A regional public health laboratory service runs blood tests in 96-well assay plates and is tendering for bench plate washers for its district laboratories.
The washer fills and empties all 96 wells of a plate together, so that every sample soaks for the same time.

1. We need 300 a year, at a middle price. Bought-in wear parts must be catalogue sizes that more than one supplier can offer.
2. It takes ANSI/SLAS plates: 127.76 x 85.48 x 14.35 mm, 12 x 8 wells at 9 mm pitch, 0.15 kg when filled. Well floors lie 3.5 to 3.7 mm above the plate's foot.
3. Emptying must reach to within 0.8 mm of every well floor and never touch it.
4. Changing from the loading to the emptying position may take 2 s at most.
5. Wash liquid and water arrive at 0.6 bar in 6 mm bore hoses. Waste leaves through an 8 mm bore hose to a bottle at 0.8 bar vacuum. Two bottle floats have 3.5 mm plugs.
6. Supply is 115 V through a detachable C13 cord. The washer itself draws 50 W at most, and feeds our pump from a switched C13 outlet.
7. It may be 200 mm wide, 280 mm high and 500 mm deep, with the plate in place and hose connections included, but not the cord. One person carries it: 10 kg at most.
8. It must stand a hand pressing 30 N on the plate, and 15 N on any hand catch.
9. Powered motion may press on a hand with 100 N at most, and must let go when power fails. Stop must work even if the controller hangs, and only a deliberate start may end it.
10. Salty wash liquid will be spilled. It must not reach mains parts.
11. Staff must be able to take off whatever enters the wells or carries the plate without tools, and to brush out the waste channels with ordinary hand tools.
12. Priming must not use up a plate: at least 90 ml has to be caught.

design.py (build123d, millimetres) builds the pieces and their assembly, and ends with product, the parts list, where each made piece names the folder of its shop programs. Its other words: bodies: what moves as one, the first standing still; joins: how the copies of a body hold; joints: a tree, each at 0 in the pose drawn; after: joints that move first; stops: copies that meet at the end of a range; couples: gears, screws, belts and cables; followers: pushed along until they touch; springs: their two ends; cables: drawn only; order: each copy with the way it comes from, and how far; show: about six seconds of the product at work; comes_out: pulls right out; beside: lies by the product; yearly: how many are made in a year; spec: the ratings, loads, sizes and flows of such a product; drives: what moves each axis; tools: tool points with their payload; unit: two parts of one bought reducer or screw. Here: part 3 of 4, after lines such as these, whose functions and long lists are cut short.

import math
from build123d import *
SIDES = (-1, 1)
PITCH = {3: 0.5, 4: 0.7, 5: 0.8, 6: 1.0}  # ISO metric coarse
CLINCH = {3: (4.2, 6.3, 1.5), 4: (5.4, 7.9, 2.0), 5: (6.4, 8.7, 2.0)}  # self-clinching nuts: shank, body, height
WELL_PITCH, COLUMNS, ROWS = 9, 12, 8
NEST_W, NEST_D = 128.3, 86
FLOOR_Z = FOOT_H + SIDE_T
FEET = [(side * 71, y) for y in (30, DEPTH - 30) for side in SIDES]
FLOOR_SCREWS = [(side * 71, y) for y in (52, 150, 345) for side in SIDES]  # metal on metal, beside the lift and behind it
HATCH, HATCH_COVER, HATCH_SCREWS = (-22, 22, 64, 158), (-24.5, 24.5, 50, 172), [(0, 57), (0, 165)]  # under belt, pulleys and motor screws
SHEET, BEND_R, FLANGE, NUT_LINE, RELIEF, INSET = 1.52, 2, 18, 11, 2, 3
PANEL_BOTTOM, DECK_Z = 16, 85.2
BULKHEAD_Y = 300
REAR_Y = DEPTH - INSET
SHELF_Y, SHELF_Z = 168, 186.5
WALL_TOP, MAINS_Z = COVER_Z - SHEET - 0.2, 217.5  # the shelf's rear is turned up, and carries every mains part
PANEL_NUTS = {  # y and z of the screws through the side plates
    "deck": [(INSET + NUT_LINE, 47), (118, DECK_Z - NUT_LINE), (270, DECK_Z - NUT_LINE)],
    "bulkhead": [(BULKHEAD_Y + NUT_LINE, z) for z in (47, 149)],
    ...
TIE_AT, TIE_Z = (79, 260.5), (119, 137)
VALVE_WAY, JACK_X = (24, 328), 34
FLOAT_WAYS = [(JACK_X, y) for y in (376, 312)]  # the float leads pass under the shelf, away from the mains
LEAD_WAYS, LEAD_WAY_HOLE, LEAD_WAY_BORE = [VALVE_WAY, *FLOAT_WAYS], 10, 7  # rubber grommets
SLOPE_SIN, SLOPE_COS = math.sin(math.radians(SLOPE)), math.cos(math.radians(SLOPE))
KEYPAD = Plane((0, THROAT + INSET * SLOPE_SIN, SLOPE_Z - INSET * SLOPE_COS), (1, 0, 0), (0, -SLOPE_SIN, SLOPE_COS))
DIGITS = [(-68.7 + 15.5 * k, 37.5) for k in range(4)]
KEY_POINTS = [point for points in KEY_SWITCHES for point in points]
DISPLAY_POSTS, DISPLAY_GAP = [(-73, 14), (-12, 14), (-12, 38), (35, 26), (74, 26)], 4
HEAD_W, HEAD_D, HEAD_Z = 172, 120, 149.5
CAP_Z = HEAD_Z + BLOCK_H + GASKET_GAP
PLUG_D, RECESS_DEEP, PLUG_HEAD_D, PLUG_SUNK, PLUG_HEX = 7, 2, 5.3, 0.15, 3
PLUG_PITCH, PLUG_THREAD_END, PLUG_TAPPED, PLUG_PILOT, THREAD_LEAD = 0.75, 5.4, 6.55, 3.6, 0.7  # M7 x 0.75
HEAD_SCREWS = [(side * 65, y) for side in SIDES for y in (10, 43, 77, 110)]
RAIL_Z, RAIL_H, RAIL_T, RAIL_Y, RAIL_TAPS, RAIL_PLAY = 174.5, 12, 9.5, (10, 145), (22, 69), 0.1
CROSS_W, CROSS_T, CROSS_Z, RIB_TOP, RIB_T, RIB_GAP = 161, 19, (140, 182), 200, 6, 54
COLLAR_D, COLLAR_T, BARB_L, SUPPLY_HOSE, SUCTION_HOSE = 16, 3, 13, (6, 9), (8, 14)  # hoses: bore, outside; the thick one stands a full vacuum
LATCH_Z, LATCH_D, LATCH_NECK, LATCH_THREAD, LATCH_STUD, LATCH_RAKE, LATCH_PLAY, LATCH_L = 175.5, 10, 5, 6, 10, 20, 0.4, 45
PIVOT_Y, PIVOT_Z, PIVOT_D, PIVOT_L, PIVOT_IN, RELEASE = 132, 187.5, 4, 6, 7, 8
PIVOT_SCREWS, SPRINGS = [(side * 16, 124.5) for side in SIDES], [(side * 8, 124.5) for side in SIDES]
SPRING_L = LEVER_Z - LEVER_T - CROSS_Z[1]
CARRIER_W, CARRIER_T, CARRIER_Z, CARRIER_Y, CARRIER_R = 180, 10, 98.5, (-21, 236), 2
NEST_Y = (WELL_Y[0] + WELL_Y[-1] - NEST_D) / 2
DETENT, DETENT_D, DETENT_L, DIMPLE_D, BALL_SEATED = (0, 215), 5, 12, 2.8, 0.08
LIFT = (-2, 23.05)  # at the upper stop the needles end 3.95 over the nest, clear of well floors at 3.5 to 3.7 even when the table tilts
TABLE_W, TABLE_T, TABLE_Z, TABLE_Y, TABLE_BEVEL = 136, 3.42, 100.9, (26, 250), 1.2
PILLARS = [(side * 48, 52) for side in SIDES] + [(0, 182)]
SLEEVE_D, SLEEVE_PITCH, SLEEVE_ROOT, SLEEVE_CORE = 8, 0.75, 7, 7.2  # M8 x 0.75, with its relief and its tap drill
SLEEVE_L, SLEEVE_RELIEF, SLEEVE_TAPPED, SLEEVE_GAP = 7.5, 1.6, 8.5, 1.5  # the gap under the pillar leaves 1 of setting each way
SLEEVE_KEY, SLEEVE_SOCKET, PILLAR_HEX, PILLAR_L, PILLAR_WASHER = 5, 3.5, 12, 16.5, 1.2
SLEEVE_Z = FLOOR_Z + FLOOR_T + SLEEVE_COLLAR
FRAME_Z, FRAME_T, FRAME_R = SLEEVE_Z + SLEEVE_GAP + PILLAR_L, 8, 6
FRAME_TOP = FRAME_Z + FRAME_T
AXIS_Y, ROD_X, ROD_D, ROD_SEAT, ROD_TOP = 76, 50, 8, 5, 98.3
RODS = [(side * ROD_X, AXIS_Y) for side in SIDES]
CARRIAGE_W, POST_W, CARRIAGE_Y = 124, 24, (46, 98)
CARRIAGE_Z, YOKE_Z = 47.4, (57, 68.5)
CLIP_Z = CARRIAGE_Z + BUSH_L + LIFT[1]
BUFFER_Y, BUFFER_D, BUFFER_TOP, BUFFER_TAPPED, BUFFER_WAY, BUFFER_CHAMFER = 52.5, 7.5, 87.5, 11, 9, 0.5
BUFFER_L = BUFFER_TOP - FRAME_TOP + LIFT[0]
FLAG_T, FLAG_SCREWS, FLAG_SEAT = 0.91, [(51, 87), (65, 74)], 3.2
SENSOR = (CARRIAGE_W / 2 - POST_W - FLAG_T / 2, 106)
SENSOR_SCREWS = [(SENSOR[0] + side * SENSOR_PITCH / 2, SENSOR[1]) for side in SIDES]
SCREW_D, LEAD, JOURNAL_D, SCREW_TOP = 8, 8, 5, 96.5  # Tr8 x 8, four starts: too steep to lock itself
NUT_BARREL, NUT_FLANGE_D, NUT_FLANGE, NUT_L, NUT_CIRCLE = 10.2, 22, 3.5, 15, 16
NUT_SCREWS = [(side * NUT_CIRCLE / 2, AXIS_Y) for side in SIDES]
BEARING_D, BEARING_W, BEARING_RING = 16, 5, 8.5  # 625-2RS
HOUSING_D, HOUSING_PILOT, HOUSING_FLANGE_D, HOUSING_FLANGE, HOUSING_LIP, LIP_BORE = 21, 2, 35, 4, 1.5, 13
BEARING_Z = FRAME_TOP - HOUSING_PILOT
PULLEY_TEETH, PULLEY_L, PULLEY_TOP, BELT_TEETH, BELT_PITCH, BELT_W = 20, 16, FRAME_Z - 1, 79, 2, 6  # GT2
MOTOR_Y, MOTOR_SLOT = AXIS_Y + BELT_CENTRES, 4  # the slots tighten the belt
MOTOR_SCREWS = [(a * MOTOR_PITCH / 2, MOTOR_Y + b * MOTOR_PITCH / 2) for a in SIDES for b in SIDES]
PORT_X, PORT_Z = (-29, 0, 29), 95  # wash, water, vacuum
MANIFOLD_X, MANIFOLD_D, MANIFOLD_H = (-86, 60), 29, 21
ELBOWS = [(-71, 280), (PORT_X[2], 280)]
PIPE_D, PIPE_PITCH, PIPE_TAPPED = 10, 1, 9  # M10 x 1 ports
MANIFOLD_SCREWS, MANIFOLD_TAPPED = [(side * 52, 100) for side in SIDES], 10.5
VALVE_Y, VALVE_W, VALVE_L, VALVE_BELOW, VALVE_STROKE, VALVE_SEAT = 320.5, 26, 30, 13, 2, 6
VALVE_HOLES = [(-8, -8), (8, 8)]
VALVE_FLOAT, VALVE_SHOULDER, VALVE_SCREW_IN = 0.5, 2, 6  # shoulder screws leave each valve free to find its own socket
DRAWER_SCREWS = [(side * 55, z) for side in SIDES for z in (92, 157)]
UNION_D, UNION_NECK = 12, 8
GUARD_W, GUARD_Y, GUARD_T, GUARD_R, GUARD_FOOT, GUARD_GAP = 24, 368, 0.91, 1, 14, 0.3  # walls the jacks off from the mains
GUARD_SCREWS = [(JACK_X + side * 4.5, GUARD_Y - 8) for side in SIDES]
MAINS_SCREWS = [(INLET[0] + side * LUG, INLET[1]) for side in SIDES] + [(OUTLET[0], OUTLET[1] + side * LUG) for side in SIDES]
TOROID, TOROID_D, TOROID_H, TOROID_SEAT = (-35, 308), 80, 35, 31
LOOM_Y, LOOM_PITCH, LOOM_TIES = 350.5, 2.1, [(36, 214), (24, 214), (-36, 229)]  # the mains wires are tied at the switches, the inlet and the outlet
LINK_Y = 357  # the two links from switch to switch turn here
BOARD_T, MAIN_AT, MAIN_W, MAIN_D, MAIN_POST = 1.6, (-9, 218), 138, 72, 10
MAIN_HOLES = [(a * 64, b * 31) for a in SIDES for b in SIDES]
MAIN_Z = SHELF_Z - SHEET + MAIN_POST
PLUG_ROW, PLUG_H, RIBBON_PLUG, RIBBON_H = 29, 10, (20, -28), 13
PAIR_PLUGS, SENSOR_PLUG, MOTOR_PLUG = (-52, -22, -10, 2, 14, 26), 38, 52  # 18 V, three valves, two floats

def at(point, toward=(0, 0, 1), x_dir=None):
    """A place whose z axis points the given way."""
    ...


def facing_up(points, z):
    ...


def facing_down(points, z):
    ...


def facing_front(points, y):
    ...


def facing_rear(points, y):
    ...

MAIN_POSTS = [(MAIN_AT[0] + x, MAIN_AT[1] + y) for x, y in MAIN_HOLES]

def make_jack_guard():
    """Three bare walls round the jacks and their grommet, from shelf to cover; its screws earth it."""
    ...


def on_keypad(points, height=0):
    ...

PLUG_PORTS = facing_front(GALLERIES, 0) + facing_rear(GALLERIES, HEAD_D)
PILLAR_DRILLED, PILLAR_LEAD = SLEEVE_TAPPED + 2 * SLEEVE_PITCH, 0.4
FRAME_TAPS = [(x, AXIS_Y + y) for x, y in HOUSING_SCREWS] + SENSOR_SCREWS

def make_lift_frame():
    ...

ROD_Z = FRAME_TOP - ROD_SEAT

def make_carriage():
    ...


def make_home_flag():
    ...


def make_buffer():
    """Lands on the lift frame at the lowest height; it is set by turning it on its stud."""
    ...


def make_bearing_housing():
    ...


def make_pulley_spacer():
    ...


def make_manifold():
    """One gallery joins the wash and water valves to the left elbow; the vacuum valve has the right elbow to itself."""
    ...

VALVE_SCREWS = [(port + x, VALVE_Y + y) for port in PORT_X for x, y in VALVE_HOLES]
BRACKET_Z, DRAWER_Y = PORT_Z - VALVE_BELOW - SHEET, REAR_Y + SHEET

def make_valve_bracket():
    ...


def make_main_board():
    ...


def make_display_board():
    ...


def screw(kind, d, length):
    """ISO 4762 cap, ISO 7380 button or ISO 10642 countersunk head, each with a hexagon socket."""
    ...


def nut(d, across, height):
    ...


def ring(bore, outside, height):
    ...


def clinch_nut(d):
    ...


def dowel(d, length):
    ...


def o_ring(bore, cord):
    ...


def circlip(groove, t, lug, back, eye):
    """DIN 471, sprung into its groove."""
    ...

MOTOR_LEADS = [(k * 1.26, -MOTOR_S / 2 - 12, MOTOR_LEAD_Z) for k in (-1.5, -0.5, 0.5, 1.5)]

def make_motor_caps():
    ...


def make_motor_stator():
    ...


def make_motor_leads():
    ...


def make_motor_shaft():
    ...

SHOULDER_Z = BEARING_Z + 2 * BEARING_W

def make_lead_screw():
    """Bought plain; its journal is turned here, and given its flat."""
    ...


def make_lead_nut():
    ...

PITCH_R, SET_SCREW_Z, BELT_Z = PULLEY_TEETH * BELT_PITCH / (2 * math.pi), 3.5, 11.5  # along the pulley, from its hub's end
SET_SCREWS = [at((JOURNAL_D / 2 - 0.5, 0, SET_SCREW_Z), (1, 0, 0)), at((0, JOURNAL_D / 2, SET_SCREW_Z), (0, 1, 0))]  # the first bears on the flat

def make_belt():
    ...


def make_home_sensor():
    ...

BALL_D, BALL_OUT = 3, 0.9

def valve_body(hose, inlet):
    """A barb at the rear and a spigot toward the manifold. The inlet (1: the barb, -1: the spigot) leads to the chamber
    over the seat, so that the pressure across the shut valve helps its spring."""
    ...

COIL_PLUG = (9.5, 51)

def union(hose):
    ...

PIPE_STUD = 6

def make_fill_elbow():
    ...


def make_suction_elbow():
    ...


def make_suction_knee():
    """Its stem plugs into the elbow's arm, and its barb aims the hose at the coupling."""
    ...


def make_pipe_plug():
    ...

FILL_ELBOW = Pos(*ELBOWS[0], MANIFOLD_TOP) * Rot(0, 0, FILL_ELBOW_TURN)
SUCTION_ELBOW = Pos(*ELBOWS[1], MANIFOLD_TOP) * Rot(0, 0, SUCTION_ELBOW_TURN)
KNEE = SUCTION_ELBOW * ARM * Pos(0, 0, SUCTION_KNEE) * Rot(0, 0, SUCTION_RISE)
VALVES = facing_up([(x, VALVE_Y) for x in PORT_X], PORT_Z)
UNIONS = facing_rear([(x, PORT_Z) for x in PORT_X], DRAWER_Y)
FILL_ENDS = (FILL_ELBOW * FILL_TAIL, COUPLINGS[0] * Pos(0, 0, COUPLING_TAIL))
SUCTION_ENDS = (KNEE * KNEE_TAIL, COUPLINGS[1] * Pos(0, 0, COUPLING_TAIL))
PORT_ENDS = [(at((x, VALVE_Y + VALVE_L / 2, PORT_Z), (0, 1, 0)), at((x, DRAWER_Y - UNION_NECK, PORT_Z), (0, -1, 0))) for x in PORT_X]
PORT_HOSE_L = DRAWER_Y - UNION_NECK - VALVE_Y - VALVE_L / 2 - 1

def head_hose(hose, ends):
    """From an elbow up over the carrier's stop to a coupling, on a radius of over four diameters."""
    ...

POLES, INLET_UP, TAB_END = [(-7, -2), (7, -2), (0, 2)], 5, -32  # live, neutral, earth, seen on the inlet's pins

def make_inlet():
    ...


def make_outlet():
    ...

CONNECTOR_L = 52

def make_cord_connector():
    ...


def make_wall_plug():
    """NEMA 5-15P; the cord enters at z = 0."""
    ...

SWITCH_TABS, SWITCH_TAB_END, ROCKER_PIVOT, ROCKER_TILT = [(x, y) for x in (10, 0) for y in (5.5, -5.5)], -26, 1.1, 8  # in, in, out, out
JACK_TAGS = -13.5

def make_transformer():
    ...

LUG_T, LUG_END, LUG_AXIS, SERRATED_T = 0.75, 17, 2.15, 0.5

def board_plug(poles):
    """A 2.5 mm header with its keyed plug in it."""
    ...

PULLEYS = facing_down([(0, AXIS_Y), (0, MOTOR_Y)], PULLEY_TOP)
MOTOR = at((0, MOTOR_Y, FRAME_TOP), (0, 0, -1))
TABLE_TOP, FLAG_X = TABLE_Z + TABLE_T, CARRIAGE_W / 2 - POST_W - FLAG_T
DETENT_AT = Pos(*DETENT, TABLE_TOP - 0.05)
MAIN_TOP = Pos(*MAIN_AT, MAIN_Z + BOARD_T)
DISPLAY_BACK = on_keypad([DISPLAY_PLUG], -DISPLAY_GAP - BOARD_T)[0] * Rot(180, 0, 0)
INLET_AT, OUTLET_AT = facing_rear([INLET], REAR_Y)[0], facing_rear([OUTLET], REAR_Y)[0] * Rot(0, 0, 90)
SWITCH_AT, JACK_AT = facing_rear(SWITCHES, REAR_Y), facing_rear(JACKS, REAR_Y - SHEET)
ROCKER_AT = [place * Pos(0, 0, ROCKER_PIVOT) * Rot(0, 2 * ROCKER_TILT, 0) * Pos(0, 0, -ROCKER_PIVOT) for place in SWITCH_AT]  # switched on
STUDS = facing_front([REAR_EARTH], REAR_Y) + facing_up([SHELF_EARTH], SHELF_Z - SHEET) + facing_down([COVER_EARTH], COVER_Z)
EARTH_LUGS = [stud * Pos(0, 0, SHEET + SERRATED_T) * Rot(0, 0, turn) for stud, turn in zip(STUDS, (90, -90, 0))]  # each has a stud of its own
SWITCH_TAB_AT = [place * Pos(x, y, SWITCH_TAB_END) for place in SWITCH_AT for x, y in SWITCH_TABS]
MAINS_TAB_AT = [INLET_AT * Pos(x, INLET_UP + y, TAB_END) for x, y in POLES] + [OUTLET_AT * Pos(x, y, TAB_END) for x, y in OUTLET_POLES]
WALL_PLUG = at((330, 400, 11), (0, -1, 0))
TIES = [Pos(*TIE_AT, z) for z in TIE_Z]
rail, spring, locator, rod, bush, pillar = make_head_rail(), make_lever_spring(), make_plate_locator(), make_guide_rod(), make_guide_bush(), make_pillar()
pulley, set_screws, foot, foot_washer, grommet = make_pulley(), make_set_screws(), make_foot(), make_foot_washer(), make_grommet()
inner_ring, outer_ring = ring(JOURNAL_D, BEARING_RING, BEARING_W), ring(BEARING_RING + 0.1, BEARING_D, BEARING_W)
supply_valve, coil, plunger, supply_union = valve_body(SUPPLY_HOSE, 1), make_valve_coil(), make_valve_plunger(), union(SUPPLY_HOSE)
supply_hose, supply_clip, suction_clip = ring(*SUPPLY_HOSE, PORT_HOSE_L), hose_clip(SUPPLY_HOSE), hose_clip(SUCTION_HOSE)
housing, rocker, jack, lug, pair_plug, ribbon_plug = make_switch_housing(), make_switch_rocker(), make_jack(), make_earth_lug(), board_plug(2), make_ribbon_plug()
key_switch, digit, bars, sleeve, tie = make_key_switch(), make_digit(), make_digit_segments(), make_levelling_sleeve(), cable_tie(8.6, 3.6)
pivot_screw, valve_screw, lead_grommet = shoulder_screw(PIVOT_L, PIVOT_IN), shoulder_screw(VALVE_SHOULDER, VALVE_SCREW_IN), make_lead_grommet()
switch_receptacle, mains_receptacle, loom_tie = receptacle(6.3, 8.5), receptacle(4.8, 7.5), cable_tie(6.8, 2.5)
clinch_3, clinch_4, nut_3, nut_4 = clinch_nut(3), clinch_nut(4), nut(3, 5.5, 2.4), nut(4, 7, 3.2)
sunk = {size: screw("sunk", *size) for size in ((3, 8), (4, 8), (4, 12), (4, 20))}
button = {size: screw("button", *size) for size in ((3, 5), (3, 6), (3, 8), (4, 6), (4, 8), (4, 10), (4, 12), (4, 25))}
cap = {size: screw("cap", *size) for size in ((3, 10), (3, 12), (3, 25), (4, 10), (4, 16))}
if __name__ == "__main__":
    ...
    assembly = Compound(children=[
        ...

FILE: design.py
        Pos(0, BUFFER_Y, BUFFER_TOP - BUFFER_L) * make_buffer(),  # Buffer-1
        Pos(0, BUFFER_Y, TABLE_TOP - 0.04) * screw("sunk", 3, 25),  # Buffer stud-1
        facing_down([(0, BUFFER_Y)], TABLE_Z)[0] * nut_3,  # Buffer nut-1
        Pos(0, BUFFER_Y, BUFFER_TOP) * nut(3, 5.5, 1.5),  # Buffer lock nut-1
        Pos(0, 0, CARRIAGE_Z) * make_carriage(),  # Carriage-1
        *[place * bush for place in facing_up(RODS, CARRIAGE_Z)],  # Guide bush
        at((FLAG_X, 0, 0), (1, 0, 0)) * make_home_flag(),  # Home flag-1
        *[at((CARRIAGE_W / 2 - FLAG_SEAT, y, z), (1, 0, 0)) * cap[3, 25] for y, z in FLAG_SCREWS],  # Flag screw
        *[at((FLAG_X, y, z), (-1, 0, 0)) * nut_3 for y, z in FLAG_SCREWS],  # Flag nut
        Pos(0, AXIS_Y, YOKE_Z[1]) * make_lead_nut(),  # Lead nut-1
        *[place * cap[3, 10] for place in facing_up(NUT_SCREWS, YOKE_Z[1] + NUT_FLANGE)],  # Nut screw
        Pos(0, 0, FRAME_Z) * make_lift_frame(),  # Lift frame-1
        *[place * pillar for place in facing_up(PILLARS, FRAME_Z)],  # Pillar
        *[place * sleeve for place in facing_up(PILLARS, SLEEVE_Z)],  # Levelling sleeve
        *[place * ring(4.3, 16, PILLAR_WASHER) for place in facing_down(PILLARS, FLOOR_Z)],  # Pillar washer
        *[place * button[4, 25] for place in facing_down(PILLARS, FLOOR_Z - PILLAR_WASHER)],  # Pillar screw
        *[place * rod for place in facing_up(RODS, ROD_Z)],  # Guide rod
        *[place * cap[4, 10] for place in facing_down(RODS, FRAME_Z)],  # Rod screw
        *[place * circlip(7.6, 0.8, 3.2, 1.5, 1.2) for place in facing_up(RODS, CLIP_Z)],  # Rod circlip
        Pos(0, AXIS_Y, BEARING_Z) * make_bearing_housing(),  # Bearing housing-1
        *[place * cap[3, 10] for place in facing_up(FRAME_TAPS[:3], FRAME_TOP + HOUSING_FLANGE)],  # Housing screw
        *[Pos(0, AXIS_Y, BEARING_Z + k * BEARING_W) * outer_ring for k in range(2)],  # Bearing outer ring
        *[Pos(0, AXIS_Y, BEARING_Z + k * BEARING_W) * inner_ring for k in range(2)],  # Bearing inner ring
        Pos(0, AXIS_Y, SHOULDER_Z) * make_lead_screw(),  # Lead screw-1
        Pos(0, AXIS_Y, PULLEY_TOP) * make_pulley_spacer(),  # Pulley spacer-1
        *[place * pulley for place in PULLEYS],  # Pulley
        *[place * set_screws for place in PULLEYS],  # Pulley set screws
        Pos(0, AXIS_Y, PULLEY_TOP - BELT_Z) * make_belt(),  # Belt-1
        MOTOR * make_motor_caps(),  # Motor caps-1
        MOTOR * make_motor_stator(),  # Motor stator-1
        MOTOR * make_motor_leads(),  # Motor leads-1
        MOTOR * make_motor_shaft(),  # Motor shaft-1
        *[place * cap[3, 12] for place in facing_down(MOTOR_SCREWS, FRAME_Z)],  # Motor screw
        Pos(*SENSOR, FRAME_TOP) * make_home_sensor(),  # Home sensor-1
        *[place * button[3, 8] for place in facing_up(SENSOR_SCREWS, FRAME_TOP + 3)],  # Sensor screw
        Pos(0, 0, DECK_Z) * make_manifold(),  # Manifold-1
        at((MANIFOLD_X[0], ELBOWS[0][1], PORT_Z), (-1, 0, 0)) * make_pipe_plug(),  # Pipe plug-1
        FILL_ELBOW * make_fill_elbow(),  # Fill elbow-1
        SUCTION_ELBOW * make_suction_elbow(),  # Suction elbow-1
        KNEE * make_suction_knee(),  # Suction knee-1
        *[place * button[4, 10] for place in facing_rear(MANIFOLD_SCREWS, BULKHEAD_Y + SHEET)],  # Manifold screw
        Location() * make_valve_bracket(),  # Valve bracket-1
        *[place * clinch_4 for place in facing_front(DRAWER_SCREWS, REAR_Y - SHEET)],  # Drawer nut
        *[place * button[4, 8] for place in facing_rear(DRAWER_SCREWS, DRAWER_Y)],  # Drawer screw
        *[place * supply_valve for place in VALVES[:2]],  # Supply valve
        *[place * coil for place in VALVES[:2]],  # Supply coil
        *[place * plunger for place in VALVES[:2]],  # Supply plunger
        VALVES[2] * valve_body(SUCTION_HOSE, -1),  # Vacuum valve-1
        VALVES[2] * coil,  # Vacuum coil-1
        VALVES[2] * plunger,  # Vacuum plunger-1
        *[place * o_ring(7.5, 1.5) for place in facing_front([(x, PORT_Z) for x in PORT_X], VALVE_Y - VALVE_L / 2 - 11)],  # Valve ring
        *[place * valve_screw for place in facing_down(VALVE_SCREWS, PORT_Z - VALVE_BELOW)],  # Valve screw
        *[place * supply_union for place in UNIONS[:2]],  # Supply union
        UNIONS[2] * union(SUCTION_HOSE),  # Vacuum union-1
        *[place * Pos(0, 0, -SHEET - 4) * nut(UNION_D, 17, 4) for place in UNIONS],  # Union nut
        Location() * head_hose(SUPPLY_HOSE, FILL_ENDS),  # Fill hose-1
        Location() * head_hose(SUCTION_HOSE, SUCTION_ENDS),  # Suction hose-1
        *[ends[0] * Pos(0, 0, 0.5) * supply_hose for ends in PORT_ENDS[:2]],  # Supply hose
        PORT_ENDS[2][0] * Pos(0, 0, 0.5) * ring(*SUCTION_HOSE, PORT_HOSE_L),  # Vacuum hose-1
        *[end * Pos(0, 0, 2) * supply_clip for end in (*FILL_ENDS, *PORT_ENDS[0], *PORT_ENDS[1])],  # Small hose clip
        *[end * Pos(0, 0, 2) * suction_clip for end in (*SUCTION_ENDS, *PORT_ENDS[2])],  # Large hose clip
        INLET_AT * make_inlet(),  # Mains inlet-1
        OUTLET_AT * make_outlet(),  # Pump outlet-1

        *[place * sunk[3, 8] for place in facing_rear(MAINS_SCREWS, REAR_Y + 2.96)],  # Mains screw
        *[place * clinch_3 for place in facing_front(MAINS_SCREWS, REAR_Y - SHEET)],  # Mains nut
        INLET_AT * Pos(0, INLET_UP, 0) * make_cord_connector(),  # Cord connector-1
        WALL_PLUG * make_wall_plug(),  # Wall plug-1
        *[place * housing for place in SWITCH_AT],  # Switch housing
        *[place * rocker for place in ROCKER_AT],  # Switch rocker
        *[place * jack for place in JACK_AT],  # Float jack
        *[place * Pos(0, 0, SHEET) * nut(6, 8, 1.8) for place in JACK_AT],  # Jack nut
        Pos(JACK_X, GUARD_Y, SHELF_Z) * make_jack_guard(),  # Jack guard-1
        *[place * clinch_3 for place in facing_down(GUARD_SCREWS, SHELF_Z - SHEET)],  # Guard nut
        *[place * button[3, 6] for place in facing_up(GUARD_SCREWS, SHELF_Z + GUARD_T)],  # Guard screw
        *[place * switch_receptacle for place in SWITCH_TAB_AT],  # Large receptacle
        *[place * mains_receptacle for place in MAINS_TAB_AT],  # Small receptacle
        Pos(*TOROID, SHELF_Z) * make_transformer(),  # Transformer-1
        Pos(*TOROID, SHELF_Z + TOROID_SEAT) * screw("button", 5, 35),  # Transformer screw-1
        facing_down([TOROID], SHELF_Z - SHEET)[0] * clinch_nut(5),  # Transformer nut-1
        *[place * dowel(4, 12) for place in STUDS],  # Earth stud
        *[place * Pos(0, 0, SHEET) * ring(4.3, 8, SERRATED_T) for place in STUDS],  # Earth washer
        *[place * Pos(0, 0, LUG_T) * nut_4 for place in EARTH_LUGS],  # Earth nut
        *[place * lug for place in EARTH_LUGS],  # Earth lug
        *[place * ring(3, CLINCH[3][0], MAIN_POST) for place in facing_up(MAIN_POSTS, SHELF_Z - SHEET)],  # Board post
        Pos(*MAIN_AT, MAIN_Z) * make_main_board(),  # Main board-1
        *[MAIN_TOP * place * button[3, 6] for place in facing_up(MAIN_HOLES, 0)],  # Board screw
        *[MAIN_TOP * Pos(x, PLUG_ROW) * pair_plug for x in PAIR_PLUGS],  # Two-pole plug
        MAIN_TOP * Pos(SENSOR_PLUG, PLUG_ROW) * board_plug(3),  # Sensor plug-1
        MAIN_TOP * Pos(MOTOR_PLUG, PLUG_ROW) * board_plug(4),  # Motor plug-1
        *[place * ribbon_plug for place in (MAIN_TOP * Pos(*RIBBON_PLUG), DISPLAY_BACK)],  # Ribbon plug
        *[place * ring(3, CLINCH[3][0], DISPLAY_GAP) for place in on_keypad(DISPLAY_POSTS, -DISPLAY_GAP)],  # Display post
        KEYPAD.location * Pos(0, 0, -DISPLAY_GAP - BOARD_T) * make_display_board(),  # Display board-1
        *[place * Rot(180, 0, 0) * button[3, 5] for place in on_keypad(DISPLAY_POSTS, -DISPLAY_GAP - BOARD_T)],  # Display screw
        *[place * key_switch for place in on_keypad(KEY_POINTS, -DISPLAY_GAP)],  # Key switch
        *[place * digit for place in on_keypad(DIGITS, -DISPLAY_GAP)],  # Digit
        *[place * bars for place in on_keypad(DIGITS, -DISPLAY_GAP)],  # Digit segments
        *[place * tie for place in TIES],  # Cable tie
        *[at((x, LOOM_Y, z), (-1, 0, 0)) * loom_tie for x, z in LOOM_TIES],  # Loom tie
    ])


# ---------------------------------------------------------------- product

def many(name, last, first=1):
    return [f"{name}-{k}" for k in range(first, last + 1)]


def one(*names):
    return [f"{name}-1" for name in names]


def made(name, material, finish, **more):
    return {name: {"folder": name.lower().replace(" ", "_"), "material": material, "finish": finish, **more}}


def standard(size, *names, finish="stainless steel", **more):
    return {name: {"bought": size, "finish": finish, **more} for name in names}


def unit(size, name, material, finish, grams, **more):
    return {name: {"bought": size, "material": material, "finish": finish, "grams": grams, **more}}


def spot(place, x=0, y=0, z=0):
    return [round(v, 3) for v in (place * Pos(x, y, z)).position]


def thread(male, d, pitch, z0, z1, place=Location()):
    return {"male": male, "d": d, "pitch": pitch, "from": spot(place, z=z0), "to": spot(place, z=z1)}


def cable(d, finish, *corners):
    """Straight runs on the frame, with a bend of more than three diameters at each corner."""
    points = [Vector(*corner) for corner in corners]
    ways = [(b - a).normalized() for a, b in zip(points, points[1:])]
    stations = [(points[0], ways[0])]
    for p, a, b in zip(points[1:], ways, ways[1:]):
        lead = 3.4 * d * math.tan(math.radians(a.get_angle(b)) / 2)
        stations += [(p - a * lead, a), (p + b * lead, b)] if lead > 0.001 else [(p, a)]
    return {"d": d, "finish": finish, "through": [["frame", [round(v, 2) for v in p], [round(v, 3) for v in way]] for p, way in stations + [(points[-1], ways[-1])]]}


def to_board(x, z):
    """The last corners of a lead: across at height z, and down into its plug."""
    top = spot(MAIN_TOP, x, PLUG_ROW, PLUG_H)
    return (top[0], top[1], z), top


def moved(point, y=None, z=None):
    return point[0], y or point[1], z or point[2]


def motor_wire(k, colour, grommet, tied):
    start, low = spot(MOTOR, *MOTOR_LEADS[k]), 36 - 1.5 * k
    return cable(1.3, colour, start, moved(start, y=180), moved(start, 206, low), (*grommet, low), (*grommet, 92), *[(*tied, z) for z in (108, *TIE_Z, 144)], (*grommet, 174), (*grommet, 214 + 2 * k),
                 *to_board(MOTOR_PLUG + 2.5 * (k - 1.5), 214 + 2 * k))


def valve_lead(k, z, loop):
    """Up from its plug and round a loop, so that the drawer comes out far enough to unplug it."""
    start, grommet = spot(VALVES[k], 0, *COIL_PLUG), spot(Pos(*VALVE_WAY) * Rot(0, 0, 180 - 120 * k), 1.8)[:2]
    return cable(3, "black plastic", start, moved(start, z=z), *[(*corner, z) for corner in loop], (*grommet, z), (*grommet, 232 + 3.2 * k), *to_board(PAIR_PLUGS[1 + k], 232 + 3.2 * k))


def float_lead(k, shift, low, high):
    """Down from its jack inside the guard, forward under the shelf, and up again beyond the mains."""
    (x, down), (_, up) = FLOAT_WAYS
    return cable(3, "grey plastic", JACK_ENDS[k], moved(JACK_ENDS[k], y=down + shift), (x, down + shift, low), (x, up - shift, low), (x, up - shift, high), *to_board(PAIR_PLUGS[4 + k], high))


def loomed(column, row, *runs):
    """A wire's corners in its place in the loom; each run is the index of a tie and the x of corners in line with it."""
    return [(x, LOOM_Y + column * LOOM_PITCH / 2, LOOM_TIES[tie][1] + row * LOOM_PITCH) for tie, *xs in runs for x in xs]


def mains_wire(colour, start, corners, end=None):
    """Leaves a tab toward the front, turns toward its corners, and returns to another tab."""
    return cable(2, colour + " plastic", start, moved(start, y=corners[0][1]), *corners, *([moved(end, y=corners[-1][1]), end] if end else []))


def twin(tab, side):
    """Where one of two wires in a receptacle ends."""
    return moved(tab, z=tab[2] + side)


def put(copies, way=None, travel=30, **more):
    copies = [copies] if isinstance(copies, str) else copies
    return {"put": copies, **({"from": way, "travel": travel} if way else {}), **more}


def group(name, *steps):
    return {"group": name, "steps": list(steps)}


ABOVE, BELOW, FRONT, REAR, LEFT, RIGHT = [0, 0, 1], [0, 0, -1], [0, -1, 0], [0, 1, 0], [-1, 0, 0], [1, 0, 0]
KEYPAD_FRONT, KEYPAD_BACK = [0, -SLOPE_SIN, SLOPE_COS], [0, SLOPE_SIN, -SLOPE_COS]
PANELS = {"deck": "Deck-1", "bulkhead": "Bulkhead-1", "rear": "Rear panel-1", "shelf": "Shelf-1", "cover": "Top cover-1"}
FIXINGS = [(panel, side) for panel, points in PANEL_NUTS.items() for side in SIDES for _ in points]


def fixings(name, panel, side):
    return [f"{name}-{k + 1}" for k, fixing in enumerate(FIXINGS) if fixing == (panel, side)]


def clinched(panel):
    return put(PANELS[panel]), put(fixings("Panel nut", panel, -1), RIGHT, 5), put(fixings("Panel nut", panel, 1), LEFT, 5)


def screwed(panel, side):
    return put(fixings("Side screw", panel, side), [side, 0, 0], 15)


ALLOY, SHEET_ALLOY, ACETAL = "aluminium 6061-T6", "aluminium 5052-H32", "acetal (POM)"
CASE, GREY, HEAD_GREY, BLACK, WHITE = "#dcdcd4 paint", "#9a999b anodised", "#4e4b54 hard anodised", "black plastic", "#f0eee6 plastic"
MOTOR_UNIT, SCREW_UNIT = "NEMA stepper motor 17, 42 x 34, D shaft 5, 0.26 N m", "lead screw Tr8 x 8, plain, with flanged acetal nut; 5 mm journal turned here"
PULLEY_UNIT, DETENT_UNIT = "timing pulley GT2, 20 teeth, 6 mm belt, bore 5", "ball plunger M5 x 12, slot, stainless steel, 6 to 11 N"
SUPPLY_UNIT, VACUUM_UNIT = [f"solenoid valve 2/2, normally closed by spring, 24 V 4 W, 5 mm seat, EPDM, barb for {hose[0]} mm hose, inlet at the {inlet}"
                            for hose, inlet in ((SUPPLY_HOSE, "barb"), (SUCTION_HOSE, "spigot"))]
SWITCH_UNIT, FOOT_UNIT, DIGIT_UNIT = "rectangular rocker switch 31 x 25, cut-out 28.5 x 22, 2-pole, 16 A", "rubber foot 20 x 10, screw hole M4, 9 kg", "seven-segment LED digit HDSP-7803, green, 7.6 mm"
VALVE_THREADS = [thread(False, 3, PITCH[3], -VALVE_BELOW, 7 - VALVE_BELOW, Pos(x, y)) for x, y in VALVE_HOLES]
STUD_THREAD = thread(True, SLEEVE_D, SLEEVE_PITCH, SLEEVE_RELIEF, SLEEVE_L)
PIPE_THREAD, UNION_THREAD = [thread(True, PIPE_D, PIPE_PITCH, 0, -PIPE_STUD)], [thread(True, UNION_D, 1, 0, -UNION_NECK)]
VALVE_PARTS = [("wash", "Supply", 1), ("water", "Supply", 2), ("vacuum", "Vacuum", 1)]
HOSES = [("Fill hose-1", ("Fill elbow-1", "Fill coupling-1"), many("Small hose clip", 2)), ("Suction hose-1", ("Suction knee-1", "Suction coupling-1"), many("Large hose clip", 2)),
         ("Supply hose-1", ("Supply valve-1", "Supply union-1"), many("Small hose clip", 4, 3)), ("Supply hose-2", ("Supply valve-2", "Supply union-2"), many("Small hose clip", 6, 5)),
         ("Vacuum hose-1", ("Vacuum valve-1", "Vacuum union-1"), many("Large hose clip", 4, 3))]
BOARD_PLUGS = many("Two-pole plug", len(PAIR_PLUGS)) + one("Sensor plug", "Motor plug", "Ribbon plug")
WELLS, PLUGS, FLOOR_NUTS = COLUMNS * ROWS, len(PLUG_PORTS), len(FEET + FLOOR_SCREWS + HATCH_SCREWS)
CARRIER_OUT, HEAD_OUT = CARRIER_Y[1] - TABLE_Y[0], HEAD_D - RAIL_Y[0]

INLET_TAB, OUTLET_TAB, WASHER_TAB, PUMP_TAB = [[spot(place) for place in tabs] for tabs in (MAINS_TAB_AT[:3], MAINS_TAB_AT[3:], SWITCH_TAB_AT[:4], SWITCH_TAB_AT[4:])]
RECEPTACLES = many("Small receptacle", len(MAINS_TAB_AT)) + many("Large receptacle", len(SWITCH_TAB_AT))
TAB_OWNERS = 3 * one("Mains inlet") + 3 * one("Pump outlet") + 4 * ["Switch housing-1"] + 4 * ["Switch housing-2"]
LUG_ENDS, JACK_ENDS = [spot(place, LUG_END, 0, LUG_AXIS) for place in EARTH_LUGS], [spot(place, z=JACK_TAGS) for place in JACK_AT]
PRIMARY = Pos(*TOROID, SHELF_Z) * Rot(0, 0, 35)
SECONDARY = spot(Pos(*TOROID, SHELF_Z), -15, -26, TOROID_H)
SENSOR_END, CORD_END = spot(Pos(*SENSOR, FRAME_TOP), 0, 10, 2.75), spot(INLET_AT, 0, INLET_UP, CONNECTOR_L)
RIBBON_ENDS = spot(DISPLAY_BACK, 0, -3, RIBBON_H - 1.5), spot(MAIN_TOP, *RIBBON_PLUG, RIBBON_H)
RIBBON_FOLD = spot(DISPLAY_BACK, 0, -29, RIBBON_H - 1.5)  # a loop, so that the cover lifts far enough to unplug it

product = {
    "name": "96-well microplate washer",
    "yearly": 300,
    "pieces": {
        **made("Left side", SHEET_ALLOY, CASE), **made("Right side", SHEET_ALLOY, CASE), **made("Deck", SHEET_ALLOY, CASE),
        **made("Top cover", SHEET_ALLOY, CASE), **made("Rear panel", SHEET_ALLOY, CASE), **made("Floor", SHEET_ALLOY, "aluminium"),
        **made("Hatch cover", SHEET_ALLOY, "aluminium"), **made("Bulkhead", SHEET_ALLOY, GREY), **made("Shelf", SHEET_ALLOY, GREY), **made("Valve bracket", SHEET_ALLOY, GREY),
        **made("Jack guard", SHEET_ALLOY, "aluminium"),
        **made("Keypad spacer", "PET", BLACK), **made("Keypad membrane", "PET", "clear"), **made("Keypad foil", "PET", "#b4b4ae plastic"),
        **made("Needle block", ALLOY, HEAD_GREY, threads=[thread(False, PLUG_D, PLUG_PITCH, -RECESS_DEEP, -PLUG_TAPPED, place) for place in PLUG_PORTS]),
        **made("Head cap", ALLOY, HEAD_GREY, threads=[thread(False, LATCH_THREAD, PITCH[6], 0, -LATCH_STUD - 2, at((0, HEAD_D, LATCH_Z - CAP_Z), (0, 1, 0)))]),
        **made("Gasket", "silicone", "#c8505a plastic"),
        **made("Long needle", "stainless steel 316", "stainless steel"), **made("Short needle", "stainless steel 316", "stainless steel"),
        **made("Gallery plug", "stainless steel 316", "stainless steel", threads=[thread(True, PLUG_D, PLUG_PITCH, -RECESS_DEEP, -PLUG_THREAD_END)]),
        **made("Latch pin", "stainless steel 303", "stainless steel", threads=[thread(True, LATCH_THREAD, PITCH[6], -2, -LATCH_STUD)]),
        **made("Head rail", ACETAL, BLACK), **made("Coupling block", ALLOY, GREY), **made("Pivot block", ALLOY, GREY),
        **made("Fill coupling", ACETAL, WHITE), **made("Suction coupling", ACETAL, WHITE),
        **made("Release lever", "stainless steel 304", "blackened steel"), **made("Lever spring", "stainless steel 304", "stainless steel"),
        **made("Carrier", ACETAL, "#17161b plastic"), **made("Plate locator", "stainless steel 303", "stainless steel"), **made("Purge tray", ACETAL, WHITE),
        **made("Lift table", SHEET_ALLOY, "#2a2a2e hard anodised"), **made("Stop bar", ACETAL, WHITE), **made("Buffer", ACETAL, WHITE, threads=[thread(False, 3, PITCH[3], BUFFER_L, BUFFER_L - BUFFER_TAPPED)]),
        **made("Carriage", ALLOY, GREY), **made("Levelling sleeve", "stainless steel 303", "stainless steel", threads=[STUD_THREAD]),
        **made("Pillar", "brass C360", "brass", threads=[STUD_THREAD, thread(False, SLEEVE_D, SLEEVE_PITCH, -PILLAR_L, SLEEVE_TAPPED - PILLAR_L),
                                                         thread(False, 4, PITCH[4], SLEEVE_L, PILLAR_DRILLED - PILLAR_L)]),
        **made("Guide bush", ACETAL, WHITE), **made("Home flag", "stainless steel 304", "stainless steel"),
        **made("Lift frame", ALLOY, "aluminium", threads=[thread(False, SLEEVE_D, SLEEVE_PITCH, 0, FRAME_T, Pos(x, y)) for x, y in PILLARS]),
        **made("Guide rod", "stainless steel 303", "stainless steel"),
        **made("Bearing housing", ALLOY, "aluminium"), **made("Pulley spacer", ALLOY, "aluminium"), **made("Manifold", ACETAL, WHITE),
        **made("Main board", "FR4", "green plastic"), **made("Display board", "FR4", "green plastic"),
        **standard("CLINCH M4", "Panel nut", "Floor nut", "Drawer nut"), **standard("CLINCH M3", "Mains nut", "Guard nut"), **standard("CLINCH M5", "Transformer nut"),
        **standard("STUD M4x12", "Earth stud"), **standard("STANDOFF M3x10", "Board post"), **standard("STANDOFF M3x4", "Display post"),
        **standard("ISO10642 M3x8", "Mains screw"), **standard("ISO10642 M3x25", "Buffer stud"), **standard("ISO10642 M4x8", "Side screw"),
        **standard("ISO10642 M4x12", "Rail screw", "Table screw"), **standard("ISO10642 M4x20", "Block screw"),
        **standard("ISO7380 M3x5", "Display screw"), **standard("ISO7380 M3x6", "Board screw", "Guard screw"), **standard("ISO7380 M3x8", "Sensor screw"),
        **standard("ISO7380 M4x6", "Hatch screw"), **standard("ISO7380 M4x8", "Floor screw", "Drawer screw"),
        **standard("ISO7380 M4x10", "Manifold screw"), **standard("ISO7380 M4x12", "Foot screw"), **standard("ISO7380 M4x25", "Pillar screw"),
        **standard("ISO7380 M5x35", "Transformer screw"), **standard("ISO4762 M3x10", "Nut screw", "Housing screw", "Stop screw"),
        **standard("ISO4762 M3x12", "Pivot screw", "Motor screw"), **standard("ISO4762 M3x25", "Flag screw"), **standard("ISO4762 M4x10", "Rod screw"),
        **standard("ISO4762 M4x16", "Head screw"), **standard("ISO4032 M3", "Buffer nut", "Flag nut"), **standard("ISO4032 M4", "Earth nut"),
        **standard("ISO4035 M3", "Buffer lock nut"), **standard("ISO4035 M5", "Detent nut"), **standard("ISO7089 M3", "Stop washer"),
        **standard("ISO2338 3x12", "Head dowel"), **standard("ISO2338 4x10", "Stop dowel"), **standard("BEARING 625-2RS", "Bearing outer ring", "Bearing inner ring"),
        **standard("ORING 4x1", "Plug ring", finish="black rubber", material="rubber EPDM"),
        **standard("ORING 7.5x1.5", "Valve ring", finish="black rubber", material="rubber EPDM"),
        **standard("ORING 9.5x1.5", "Coupling ring", finish="black rubber", material="rubber EPDM"),
        **unit("shoulder screw 4 x 6, M3, stainless steel", "Shoulder screw", "stainless steel 303", "stainless steel", 1.7, threads=[thread(True, 3, PITCH[3], -1.5, -PIVOT_IN)]),
        **unit("shoulder screw 4 x 2, M3, stainless steel", "Valve screw", "stainless steel 303", "stainless steel", 1.3, threads=[thread(True, 3, PITCH[3], -1.5, -VALVE_SCREW_IN)]),
        **unit("large or penny washer M4, 16 x 1.2, zinc steel", "Pillar washer", "mild steel", "zinc steel", 1.76),
        **unit("shaft circlip DIN 471 12 x 1, groove 11.5 x 1.1", "Coupling circlip", "stainless spring steel 301", "stainless steel", 0.5, flexible=True),
        **unit("shaft circlip DIN 471 8 x 0.8, groove 7.6 x 0.9", "Rod circlip", "stainless spring steel 301", "stainless steel", 0.2, flexible=True),
        **unit(FOOT_UNIT, "Foot", "rubber", "black rubber", 2.8), **unit(FOOT_UNIT, "Foot washer", "zinc steel", "zinc steel", 0.6),
        **unit("split snap grommet for a 16 mm hole, 14 mm bore, nylon", "Grommet", "PA6", BLACK, 0.5, flexible=True),
        **unit("rubber grommet for a 10 mm hole, 10 x 7, 1.5 mm panel", "Lead grommet", "rubber", "black rubber", 0.68, flexible=True),
        **unit("cable tie 3.6 x 140, nylon, 180 N", "Cable tie", "PA6", WHITE, 0.3, flexible=True),
        **unit("cable tie 2.5 x 100, nylon, 80 N", "Loom tie", "PA6", WHITE, 0.3, flexible=True),
        **unit(DETENT_UNIT, "Detent body", "stainless steel 303", "stainless steel", 1.3, threads=[thread(True, DETENT_D, PITCH[DETENT_D], -DETENT_L, 0)]),
        **unit(DETENT_UNIT, "Detent ball", "stainless steel 420", "stainless steel", 0.1),
        **unit(SCREW_UNIT, "Lead screw", "stainless steel 303", "stainless steel", 18), **unit(SCREW_UNIT, "Lead nut", ACETAL, BLACK, 2),
        **unit(PULLEY_UNIT, "Pulley", "aluminium 6061", "aluminium", 6, threads=[thread(False, 3, PITCH[3], 0.5, 5.5, place) for place in SET_SCREWS]),
        **unit(PULLEY_UNIT, "Pulley set screws", "steel 45H", "black steel", 0.45, threads=[thread(True, 3, PITCH[3], 0, 5, place) for place in SET_SCREWS]),
        **unit("timing belt round-tooth 2 mm, 6 wide, endless, 158 long, 79 teeth", "Belt", "rubber", "black rubber", 1.2, flexible=True),
        **unit(MOTOR_UNIT, "Motor caps", "die-cast aluminium", "aluminium", 53.2, threads=[thread(False, 3, PITCH[3], 0, -4.5, Pos(x, y - MOTOR_Y)) for x, y in MOTOR_SCREWS]),
        **unit(MOTOR_UNIT, "Motor stator", "laminated steel", "black paint", 162.6), **unit(MOTOR_UNIT, "Motor shaft", "stainless steel 303", "ground steel", 4.1),
        **unit(MOTOR_UNIT, "Motor leads", "copper wire in pvc", "red plastic", 0.23),
        **unit("slotted optical switch, 5 mm gap, 5 V, with plug", "Home sensor", "PC", BLACK, 2),
        **unit(SUPPLY_UNIT, "Supply valve", "PPS-GF40", BLACK, 36, threads=VALVE_THREADS), **unit(VACUUM_UNIT, "Vacuum valve", "PPS-GF40", BLACK, 36, threads=VALVE_THREADS),
        **unit(SUPPLY_UNIT, "Supply coil", "copper", BLACK, 60), **unit(VACUUM_UNIT, "Vacuum coil", "copper", BLACK, 60),
        **unit(SUPPLY_UNIT, "Supply plunger", "stainless steel 430", "stainless steel", 12), **unit(VACUUM_UNIT, "Vacuum plunger", "stainless steel 430", "stainless steel", 12),
        **unit("hose elbow 45 degrees, taper thread M10 x 1, for 6 mm hose, polypropylene", "Fill elbow", "PP", WHITE, 9, threads=PIPE_THREAD),
        **unit("push-in elbow, taper thread M10 x 1, for 10 mm tube, polypropylene", "Suction elbow", "PP", WHITE, 6, threads=PIPE_THREAD),
        **unit("stem elbow, 10 mm stem, barb for 8 mm hose, polypropylene", "Suction knee", "PP", WHITE, 2),
        **unit("taper pipe plug M10 x 1, hexagon socket, polypropylene", "Pipe plug", "PP", WHITE, 0.4, threads=[thread(True, PIPE_D, PIPE_PITCH, 0, -7)]),
        **unit("panel union M12 x 1 for 6 mm hose, polypropylene", "Supply union", "PP", WHITE, 2.4, threads=UNION_THREAD),
        **unit("panel union M12 x 1 for 8 mm hose, polypropylene", "Vacuum union", "PP", WHITE, 2.4, threads=UNION_THREAD),
        **unit("thin nut M12 x 1, polypropylene", "Union nut", "PP", WHITE, 0.5, threads=[thread(False, UNION_D, 1, 0, 4)]),
        **unit("silicone hose 6 x 9", "Fill hose", "silicone", "#8d8468 plastic", 7, tube=SUPPLY_HOSE[1], flexible=True),
        **unit("silicone vacuum hose 8 x 14, 60 Shore A", "Suction hose", "silicone", "#dcdad4 plastic", 16, tube=SUCTION_HOSE[1], flexible=True),
        **unit("silicone hose 6 x 9", "Supply hose", "silicone", "#dcdad4 plastic", 2.4, tube=SUPPLY_HOSE[1], flexible=True),
        **unit("silicone vacuum hose 8 x 14, 60 Shore A", "Vacuum hose", "silicone", "#dcdad4 plastic", 7.2, tube=SUCTION_HOSE[1], flexible=True),
        **unit("stepless ear clamp 9 mm", "Small hose clip", "stainless steel 304", "stainless steel", 0.9, flexible=True),
        **unit("stepless ear clamp 14 mm", "Large hose clip", "stainless steel 304", "stainless steel", 1.3, flexible=True),
        **unit("IEC appliance inlet C14, 10 A, with 6 A slow fuse, screwed, 4.8 mm tabs", "Mains inlet", "pa6", BLACK, 18),
        **unit("IEC appliance outlet C13, 10 A, screwed, 4.8 mm tabs", "Pump outlet", "pa6", BLACK, 16),
        **unit("IEC connector C13, 10 A, moulded on the mains cord", "Cord connector", "PVC", BLACK, 30),
        **unit("mains plug 5-15P, 10 A, moulded on the mains cord", "Wall plug", "PVC", BLACK, 25),
        **unit(SWITCH_UNIT, "Switch housing", "pa66", BLACK, 10.9), **unit(SWITCH_UNIT, "Switch rocker", "pa66", BLACK, 3.6),
        **unit("audio jack socket 3.5 mm, mono, panel", "Float jack", "pa6", BLACK, 1.2, threads=[thread(True, 6, 0.5, 0, 4.5)]),
        **unit("thin nut M6 x 0.5", "Jack nut", "brass", "nickel", 0.4, threads=[thread(False, 6, 0.5, 0, 1.8)]),
        **unit("toroidal transformer 115 V to 18 V, 50 VA, potted centre, with thermal fuse", "Transformer", "laminated steel", BLACK, 650),
        **unit("serrated toothed lock washer DIN 6798 A, M4", "Earth washer", "stainless spring steel 301", "stainless steel", 0.1),
        **unit("crimp ring lug M4 with long barrel, 0.5 to 1.5 mm2", "Earth lug", "copper", "tinned", 0.7),
        **unit("crimp receptacle terminal 6.3 x 0.8, fully insulated, 0.5 to 1.5 mm2", "Large receptacle", "brass", "red plastic", 0.9),
        **unit("crimp receptacle terminal 4.8 x 0.8, fully insulated, 0.5 to 1.5 mm2", "Small receptacle", "brass", "red plastic", 0.7),
        **unit("board header with keyed plug, 2.5 mm, 2 poles, 3 A", "Two-pole plug", "pa66", WHITE, 0.5),
        **unit("board header with keyed plug, 2.5 mm, 3 poles, 3 A", "Sensor plug", "pa66", WHITE, 0.7),
        **unit("board header with keyed plug, 2.5 mm, 4 poles, 3 A", "Motor plug", "pa66", WHITE, 0.9),
        **unit("box header with keyed ribbon plug, 2.54 mm, 14 poles", "Ribbon plug", "PBT-GF30", "grey plastic", 3),
        **unit("tactile switch 6 x 6 x 5, surface mount, 1.6 N", "Key switch", "pa66", BLACK, 0.25),
        **unit(DIGIT_UNIT, "Digit", "epoxy", "#15170f plastic", 0.7), **unit(DIGIT_UNIT, "Digit segments", "epoxy", "#7c9420 plastic", 0.01),
    },
    "bodies": {
        "frame": one("Left side", "Right side", "Floor"),
        "table": one("Carriage", "Lift table", "Stop bar", "Detent body", "Detent nut", "Buffer", "Buffer stud", "Buffer nut", "Buffer lock nut", "Home flag", "Lead nut") + many("Guide bush", 2)
        + many("Table screw", 4) + many("Stop dowel", 2) + many("Stop washer", 2) + many("Stop screw", 2) + many("Flag screw", 2) + many("Flag nut", 2) + many("Nut screw", 2),
        "spindle": one("Lead screw", "Pulley spacer", "Pulley", "Pulley set screws") + many("Bearing inner ring", 2),
        "rotor": ["Motor shaft-1", "Pulley-2", "Pulley set screws-2"],
        "carrier": one("Carrier") + many("Plate locator", 2),
        "ball": one("Detent ball"),
        "head": one("Needle block", "Gasket", "Head cap", "Latch pin") + many("Long needle", WELLS) + many("Short needle", WELLS) + many("Gallery plug", PLUGS)
        + many("Plug ring", PLUGS) + many("Head screw", len(HEAD_SCREWS)) + many("Head dowel", 2),
        "lever": one("Release lever"),
        **{f"{name} plunger": [f"{kind} plunger-{k}"] for name, kind, k in VALVE_PARTS},
        "washer rocker": ["Switch rocker-1"],
        "pump rocker": ["Switch rocker-2"],
    },
    "joins": [
        *[[f"Panel nut-{k + 1}", PANELS[panel], "press"] for k, (panel, _) in enumerate(FIXINGS)],
        *[[copy, "Floor-1", "press"] for copy in many("Floor nut", FLOOR_NUTS)],
        *[[copy, "Rear panel-1", "press"] for copy in many("Drawer nut", 4)],
        *[[copy, "Shelf-1", "press"] for copy in many("Board post", 4) + many("Mains nut", 4) + many("Guard nut", 2) + many("Earth stud", 2) + one("Transformer nut")],
        *[[copy, "Top cover-1", "press"] for copy in many("Display post", 5) + ["Earth stud-3"]],
        ["Keypad spacer-1", "Top cover-1", "glue"], ["Keypad foil-1", "Keypad spacer-1", "glue"], ["Keypad membrane-1", "Keypad foil-1", "glue"],
        *[[copy, "Needle block-1", "glue"] for copy in many("Long needle", WELLS) + many("Short needle", WELLS)],
        *[[copy, "Needle block-1", "press"] for copy in many("Head dowel", 2)],
        *[[copy, "Carriage-1", "press"] for copy in many("Guide bush", 2)],
        *[[copy, "Lift table-1", "press"] for copy in many("Stop dowel", 2)],
        *[[copy, "Carrier-1", "press"] for copy in many("Plate locator", 2)],
        *[[copy, "Shelf-1", "snap"] for copy in many("Switch housing", 2) + many("Lead grommet", len(LEAD_WAYS)) + ["Grommet-2"]], ["Grommet-1", "Deck-1", "snap"],
        *[[copy, owner, "press"] for copy, owner in zip(RECEPTACLES, TAB_OWNERS)],  # pushed on the tabs, and held by their contact springs
        *[[copy, "Main board-1", "solder"] for copy in BOARD_PLUGS],
        *[[copy, "Display board-1", "solder"] for copy in many("Key switch", len(KEY_POINTS)) + many("Digit", len(DIGITS)) + ["Ribbon plug-2"]],
        *[[hose, barbed, "press"] for hose, ends, _ in HOSES for barbed in ends],  # stretched over the barbs
        *[[clip, hose, "crimp"] for hose, _, clips in HOSES for clip in clips],
        ["Suction knee-1", "Suction elbow-1", "press"],  # pushed into the fitting's seal and collet
        ["Cord connector-1", "Mains inlet-1", "press"],  # plugged in by hand, and held by its contact springs
    ],
    "joints": [
        {"name": "lift", "type": "slide", "on": "frame", "moves": "table", "at": [0, AXIS_Y, YOKE_Z[1]], "axis": ABOVE, "range": list(LIFT)},
        {"name": "lead screw", "type": "hinge", "on": "frame", "moves": "spindle", "at": [0, AXIS_Y, BEARING_Z], "axis": ABOVE},
        {"name": "motor", "type": "hinge", "on": "frame", "moves": "rotor", "at": [0, MOTOR_Y, FRAME_TOP], "axis": ABOVE},
        {"name": "carrier", "type": "slide", "on": "table", "moves": "carrier", "at": [0, DETENT[1], TABLE_TOP], "axis": FRONT, "range": [0, CARRIER_OUT], "comes_out": True},
        {"name": "detent", "type": "slide", "on": "table", "moves": "ball", "at": spot(DETENT_AT), "axis": BELOW, "range": [-BALL_SEATED, BALL_OUT - BALL_SEATED]},
        {"name": "release", "type": "hinge", "on": "frame", "moves": "lever", "at": [0, PIVOT_Y, PIVOT_Z], "axis": RIGHT, "range": [0, RELEASE]},
        {"name": "head", "type": "slide", "on": "frame", "moves": "head", "at": [0, HEAD_D, RAIL_Z], "axis": FRONT, "range": [0, HEAD_OUT], "comes_out": True, "after": {"release": RELEASE}},
        *[{"name": f"{name} valve", "type": "slide", "on": "frame", "moves": f"{name} plunger", "at": spot(place, z=VALVE_SEAT), "axis": ABOVE, "range": [0, VALVE_STROKE]}
          for (name, _, _), place in zip(VALVE_PARTS, VALVES)],
        *[{"name": f"{name} switch", "type": "hinge", "on": "frame", "moves": f"{name} rocker", "at": spot(place, z=ROCKER_PIVOT), "axis": BELOW, "range": [0, 2 * ROCKER_TILT]}
          for name, place in zip(("washer", "pump"), ROCKER_AT)],
    ],
    "stops": [
        {"joint": "lift", "at": LIFT[0], "between": ["Buffer-1", "Lift frame-1"]},
        {"joint": "lift", "at": LIFT[1], "between": ["Guide bush-1", "Rod circlip-1"]},
        {"joint": "carrier", "at": 0, "between": ["Carrier-1", "Stop bar-1"]},
        {"joint": "head", "at": 0, "between": ["Head cap-1", "Coupling block-1"]},
        {"joint": "release", "at": 0, "between": ["Release lever-1", "Pivot block-1"]},
        {"joint": "release", "at": RELEASE, "between": ["Release lever-1", "Pivot block-1"]},
    ],
    "couples": [
        {"follows": "lead screw", "drive": "lift", "ratio": -360 / LEAD, "between": ["Lead screw-1", "Lead nut-1"], "unit": True},
        {"follows": "motor", "drive": "lead screw", "between": ["Pulley-2", "Pulley-1"], "belt": "Belt-1"},
    ],
    "followers": [{"joint": "detent", "between": ["Detent ball-1", "Carrier-1"], "toward": -1}],
    "springs": [{"copy": f"Lever spring-{k + 1}", "from": ["frame", [x, y, CROSS_Z[1]]], "to": ["lever", [x, y, CROSS_Z[1] + SPRING_L]]} for k, (x, y) in enumerate(SPRINGS)],
    "drives": [
        # The motor holds 0.26 N m with 1.3 A in both phases, a vector of 1.84 A. On the driver's vector of 0.85 A it stalls at 0.12 N m and runs with 0.086;
        # screw, belt and bearings pass on 55% of it at least. Own weight, plate and the bushes' friction ask 17.5 N at most.
        {"joint": "lift", "by": ["Motor stator-1", "Motor shaft-1"], "rated": 37, "peak": 52, "speed": 20},
        *[{"joint": f"{name} valve", "by": [f"{kind} coil-{k}", f"{kind} plunger-{k}"], "rated": 8, "peak": 8, "speed": 100} for name, kind, k in VALVE_PARTS],
    ],
    "tools": [{"on": "Carrier-1", "at": [0, NEST_Y + NEST_D / 2, CARRIER_Z + CARRIER_T], "payload_kg": 0.15}],

    # Supply rails
    #   115 V AC, 6 A: cord, fused inlet, then two 2-pole switches: one for the transformer, one for the pump's outlet.
    #     All of it is wired on the shelf, in insulated receptacles and a tied loom. Earth goes to a masked stud on the shelf, and from a second one to the top cover;
    #     the side plates are bonded by their screws, in masked countersinks, and the main board's 0 V by one of its posts.
    #   18 V AC, 2.8 A: transformer, two-core lead to J1 of the main board.
    #   24 V DC, 1.6 A: bridge and reservoir on the main board, behind a 2 A fuse. It reaches the driver and the valves only through the stop relay (6 A).
    #     10 ohm ahead of the driver's capacitor keep the inrush to 3.1 A. The controller reads the rail back, and won't start if it has stayed live after a stop.
    #   5 V DC, 1 A: step-down module on the main board (42 V at most, against 31 V on high mains), for controller, display and sensors.
    # Loads and inputs
    #   Lift motor: A4988 chopper driver (2 A), J8, four wires through shelf and deck. Its trimmer is set to 0.85 A: the lift stalls at 52 to 61 N, of which its own weight takes 12.
    #     The motor's current holds the table; without it the table yields to a finger, down to its buffer, so there is no brake. Steps are counted from home,
    #     and the count is checked at each return.
    #   Home sensor, 5 V 20 mA: J7, three-core cable beside the motor's wires.
    #   Wash, water and vacuum valves, 24 V 0.17 A each: a MOSFET with a flyback diode each, J2 to J4, two-core leads through the shelf.
    #   Floats of the wash and waste bottles: rear jacks inside an earthed guard, two-core leads under the shelf to J5 and J6.
    #   Digits and keys: ribbon from J9 to the display board. The stop key clears a flip-flop, which drops the relay and sends the driver to sleep,
    #     whatever the controller does; so do a loose ribbon and switching on. Only the start key sets it again, and the lift then seeks home.
    "cables": [
        cable(7, "black rubber", CORD_END, moved(CORD_END, y=484), (192, 480, 173), (330, 480, 134), moved(spot(WALL_PLUG), y=480), spot(WALL_PLUG)),
        mains_wire("black", INLET_TAB[0], loomed(1, 1, (0, 20, 41)), twin(WASHER_TAB[1], 1)),
        mains_wire("white", INLET_TAB[1], loomed(-1, 1, (0, 8, 42)), twin(WASHER_TAB[0], 1)),
        mains_wire("black", twin(WASHER_TAB[1], -1), [moved(WASHER_TAB[1], LINK_Y, MAINS_Z - 0.5)], PUMP_TAB[0]),
        mains_wire("white", twin(WASHER_TAB[0], -1), [(45, LINK_Y, MAINS_Z)], PUMP_TAB[1]),
        mains_wire("black", WASHER_TAB[3], loomed(-1, -1, (0, 44, 19)) + [spot(PRIMARY, r, 0, 21) for r in (55, TOROID_D / 2)]),
        mains_wire("white", WASHER_TAB[2], loomed(-1, 0, (0, 43, 19)) + [spot(PRIMARY, r, 0, 26) for r in (55, TOROID_D / 2)]),
        mains_wire("black", PUMP_TAB[2], loomed(1, 0, (0, 42, -12), (2, -28, -44)), OUTLET_TAB[0]),
        mains_wire("white", PUMP_TAB[3], loomed(1, -1, (0, 42, -13), (2, -29, -42)), OUTLET_TAB[1]),
        mains_wire("green", twin(INLET_TAB[2], 1), [moved(INLET_TAB[2], LOOM_Y, 240), moved(LUG_ENDS[0], 378, 240), moved(LUG_ENDS[0], z=240), LUG_ENDS[0]]),
        mains_wire("green", twin(INLET_TAB[2], -1), loomed(-1, 0, (2, -22, -44)), OUTLET_TAB[2]),
        # 300 long: the cover can be laid aside before its lead is taken off the shelf's stud
        cable(2, "green plastic", LUG_ENDS[1], moved(LUG_ENDS[1], y=327), *[(-80, y, LUG_ENDS[1][2]) for y in (314, 263)], (-80, 263, 226), (-80, 338, 226), (-14, 338, 226),
              (-14, *LUG_ENDS[2][1:]), LUG_ENDS[2]),
        cable(3, "yellow plastic", SECONDARY, moved(SECONDARY, z=234), *to_board(PAIR_PLUGS[0], 234)),
        valve_lead(0, 171, [(-29, 390), (18, 390)]), valve_lead(1, 164, [(0, 385), (25, 385)]), valve_lead(2, 157, [(29, 380), (52, 380), (52, 326)]),
        float_lead(0, -1.6, 172, 226), float_lead(1, 1.6, 168.5, 222),
        cable(4, "#cdb98f plastic", SENSOR_END, moved(SENSOR_END, y=170), (69.5, 261.5, SENSOR_END[2]), (69.5, 261.5, 228), *to_board(SENSOR_PLUG, 228)),
        motor_wire(0, "#3f9a3c plastic", (72.5, 256.8), (76, 259)), motor_wire(1, "#e07a28 plastic", (74.6, 258.3), (80, 260)),
        motor_wire(2, "#c8281e plastic", (75.3, 260.3), (82, 261)), motor_wire(3, "#e0c030 plastic", (74.3, 262.5), (77.5, 262)),
        cable(1, "grey plastic", RIBBON_ENDS[0], RIBBON_FOLD, moved(RIBBON_FOLD, y=232), moved(RIBBON_FOLD, 232, 222), moved(RIBBON_ENDS[1], z=222), RIBBON_ENDS[1]),
    ],
    "order": [
        group("bearings", put("Bearing housing-1"), *[put([f"Bearing outer ring-{k}", f"Bearing inner ring-{k}"], BELOW, 15) for k in (2, 1)]),
        group("carriage", put("Carriage-1"), put(many("Guide bush", 2), ABOVE, 60),
              put("Home flag-1", LEFT, 10), put(many("Flag screw", 2), RIGHT), put(many("Flag nut", 2), LEFT, 10)),
        group("lift", put("Lift frame-1"), put("@bearings", ABOVE, 10), put(many("Housing screw", 3), ABOVE, 15), put("Home sensor-1", ABOVE, 10), put(many("Sensor screw", 2), ABOVE, 20),
              put(many("Guide rod", 2), ABOVE, 10), put(many("Rod screw", 2), BELOW, 15), put("@carriage", ABOVE, 60), put(many("Rod circlip", 2), ABOVE, 10),
              put(one("Lead screw", "Lead nut"), ABOVE, 85), put(many("Nut screw", 2), ABOVE, 40), put("Pulley spacer-1", BELOW),
              put(one("Motor caps", "Motor stator", "Motor leads", "Motor shaft"), ABOVE), put(many("Motor screw", 4), BELOW, 20),
              *[put([f"Pulley-{k}", f"Pulley set screws-{k}"], BELOW, 20) for k in (1, 2)],
              put("Belt-1", in_place="wound"),  # endless: it is slipped over the pulleys with the motor slid forward
              put(many("Pillar", 3), BELOW, 12), put(many("Levelling sleeve", 3), BELOW, 12)),
        group("floor", put("Floor-1"), put(many("Floor nut", FLOOR_NUTS), ABOVE, 5), put("@lift", ABOVE, 10), put(many("Pillar washer", 3), BELOW, 5), put(many("Pillar screw", 3), BELOW, 30),
              put("Hatch cover-1", BELOW, 10), put(many("Hatch screw", 2), BELOW, 12)),
        group("deck", *clinched("deck"), put("Grommet-1", ABOVE, 8)),
        group("table", put("Lift table-1"), put(many("Stop dowel", 2), ABOVE, 10), put("Stop bar-1", ABOVE, 10), put(many("Stop washer", 2), ABOVE, 10), put(many("Stop screw", 2), ABOVE, 20),
              put(one("Detent body", "Detent ball"), BELOW, 8), put("Detent nut-1", BELOW, 12),
              put("Buffer stud-1", ABOVE), put("Buffer nut-1", BELOW, 25), put("Buffer lock nut-1", BELOW, 15), put("Buffer-1", BELOW, 15)),
        group("manifold", put("Manifold-1"), put("Pipe plug-1", LEFT, 12), put(one("Fill elbow", "Suction elbow"), ABOVE, 12), put("Suction knee-1", list(Plane(KNEE).z_dir), 15)),
        group("valves", put("Valve bracket-1"), put(many("Supply union", 2) + one("Vacuum union"), REAR), put(many("Union nut", 3), FRONT, 25),
              *[step for hose, _, clips in HOSES[2:] for step in (put(hose, FRONT, 20), put(clips[1], FRONT, 65), put(clips[0], FRONT, 15))],
              *[put([f"{kind} {part}-{k}" for part in ("valve", "coil", "plunger")], FRONT, 20) for _, kind, k in VALVE_PARTS],
              put(many("Valve screw", 6), BELOW, 10), put(many("Valve ring", 3), FRONT, 8)),
        group("bulkhead", *clinched("bulkhead"), put("@manifold", FRONT, 20), put(many("Manifold screw", 2), REAR, 15)),
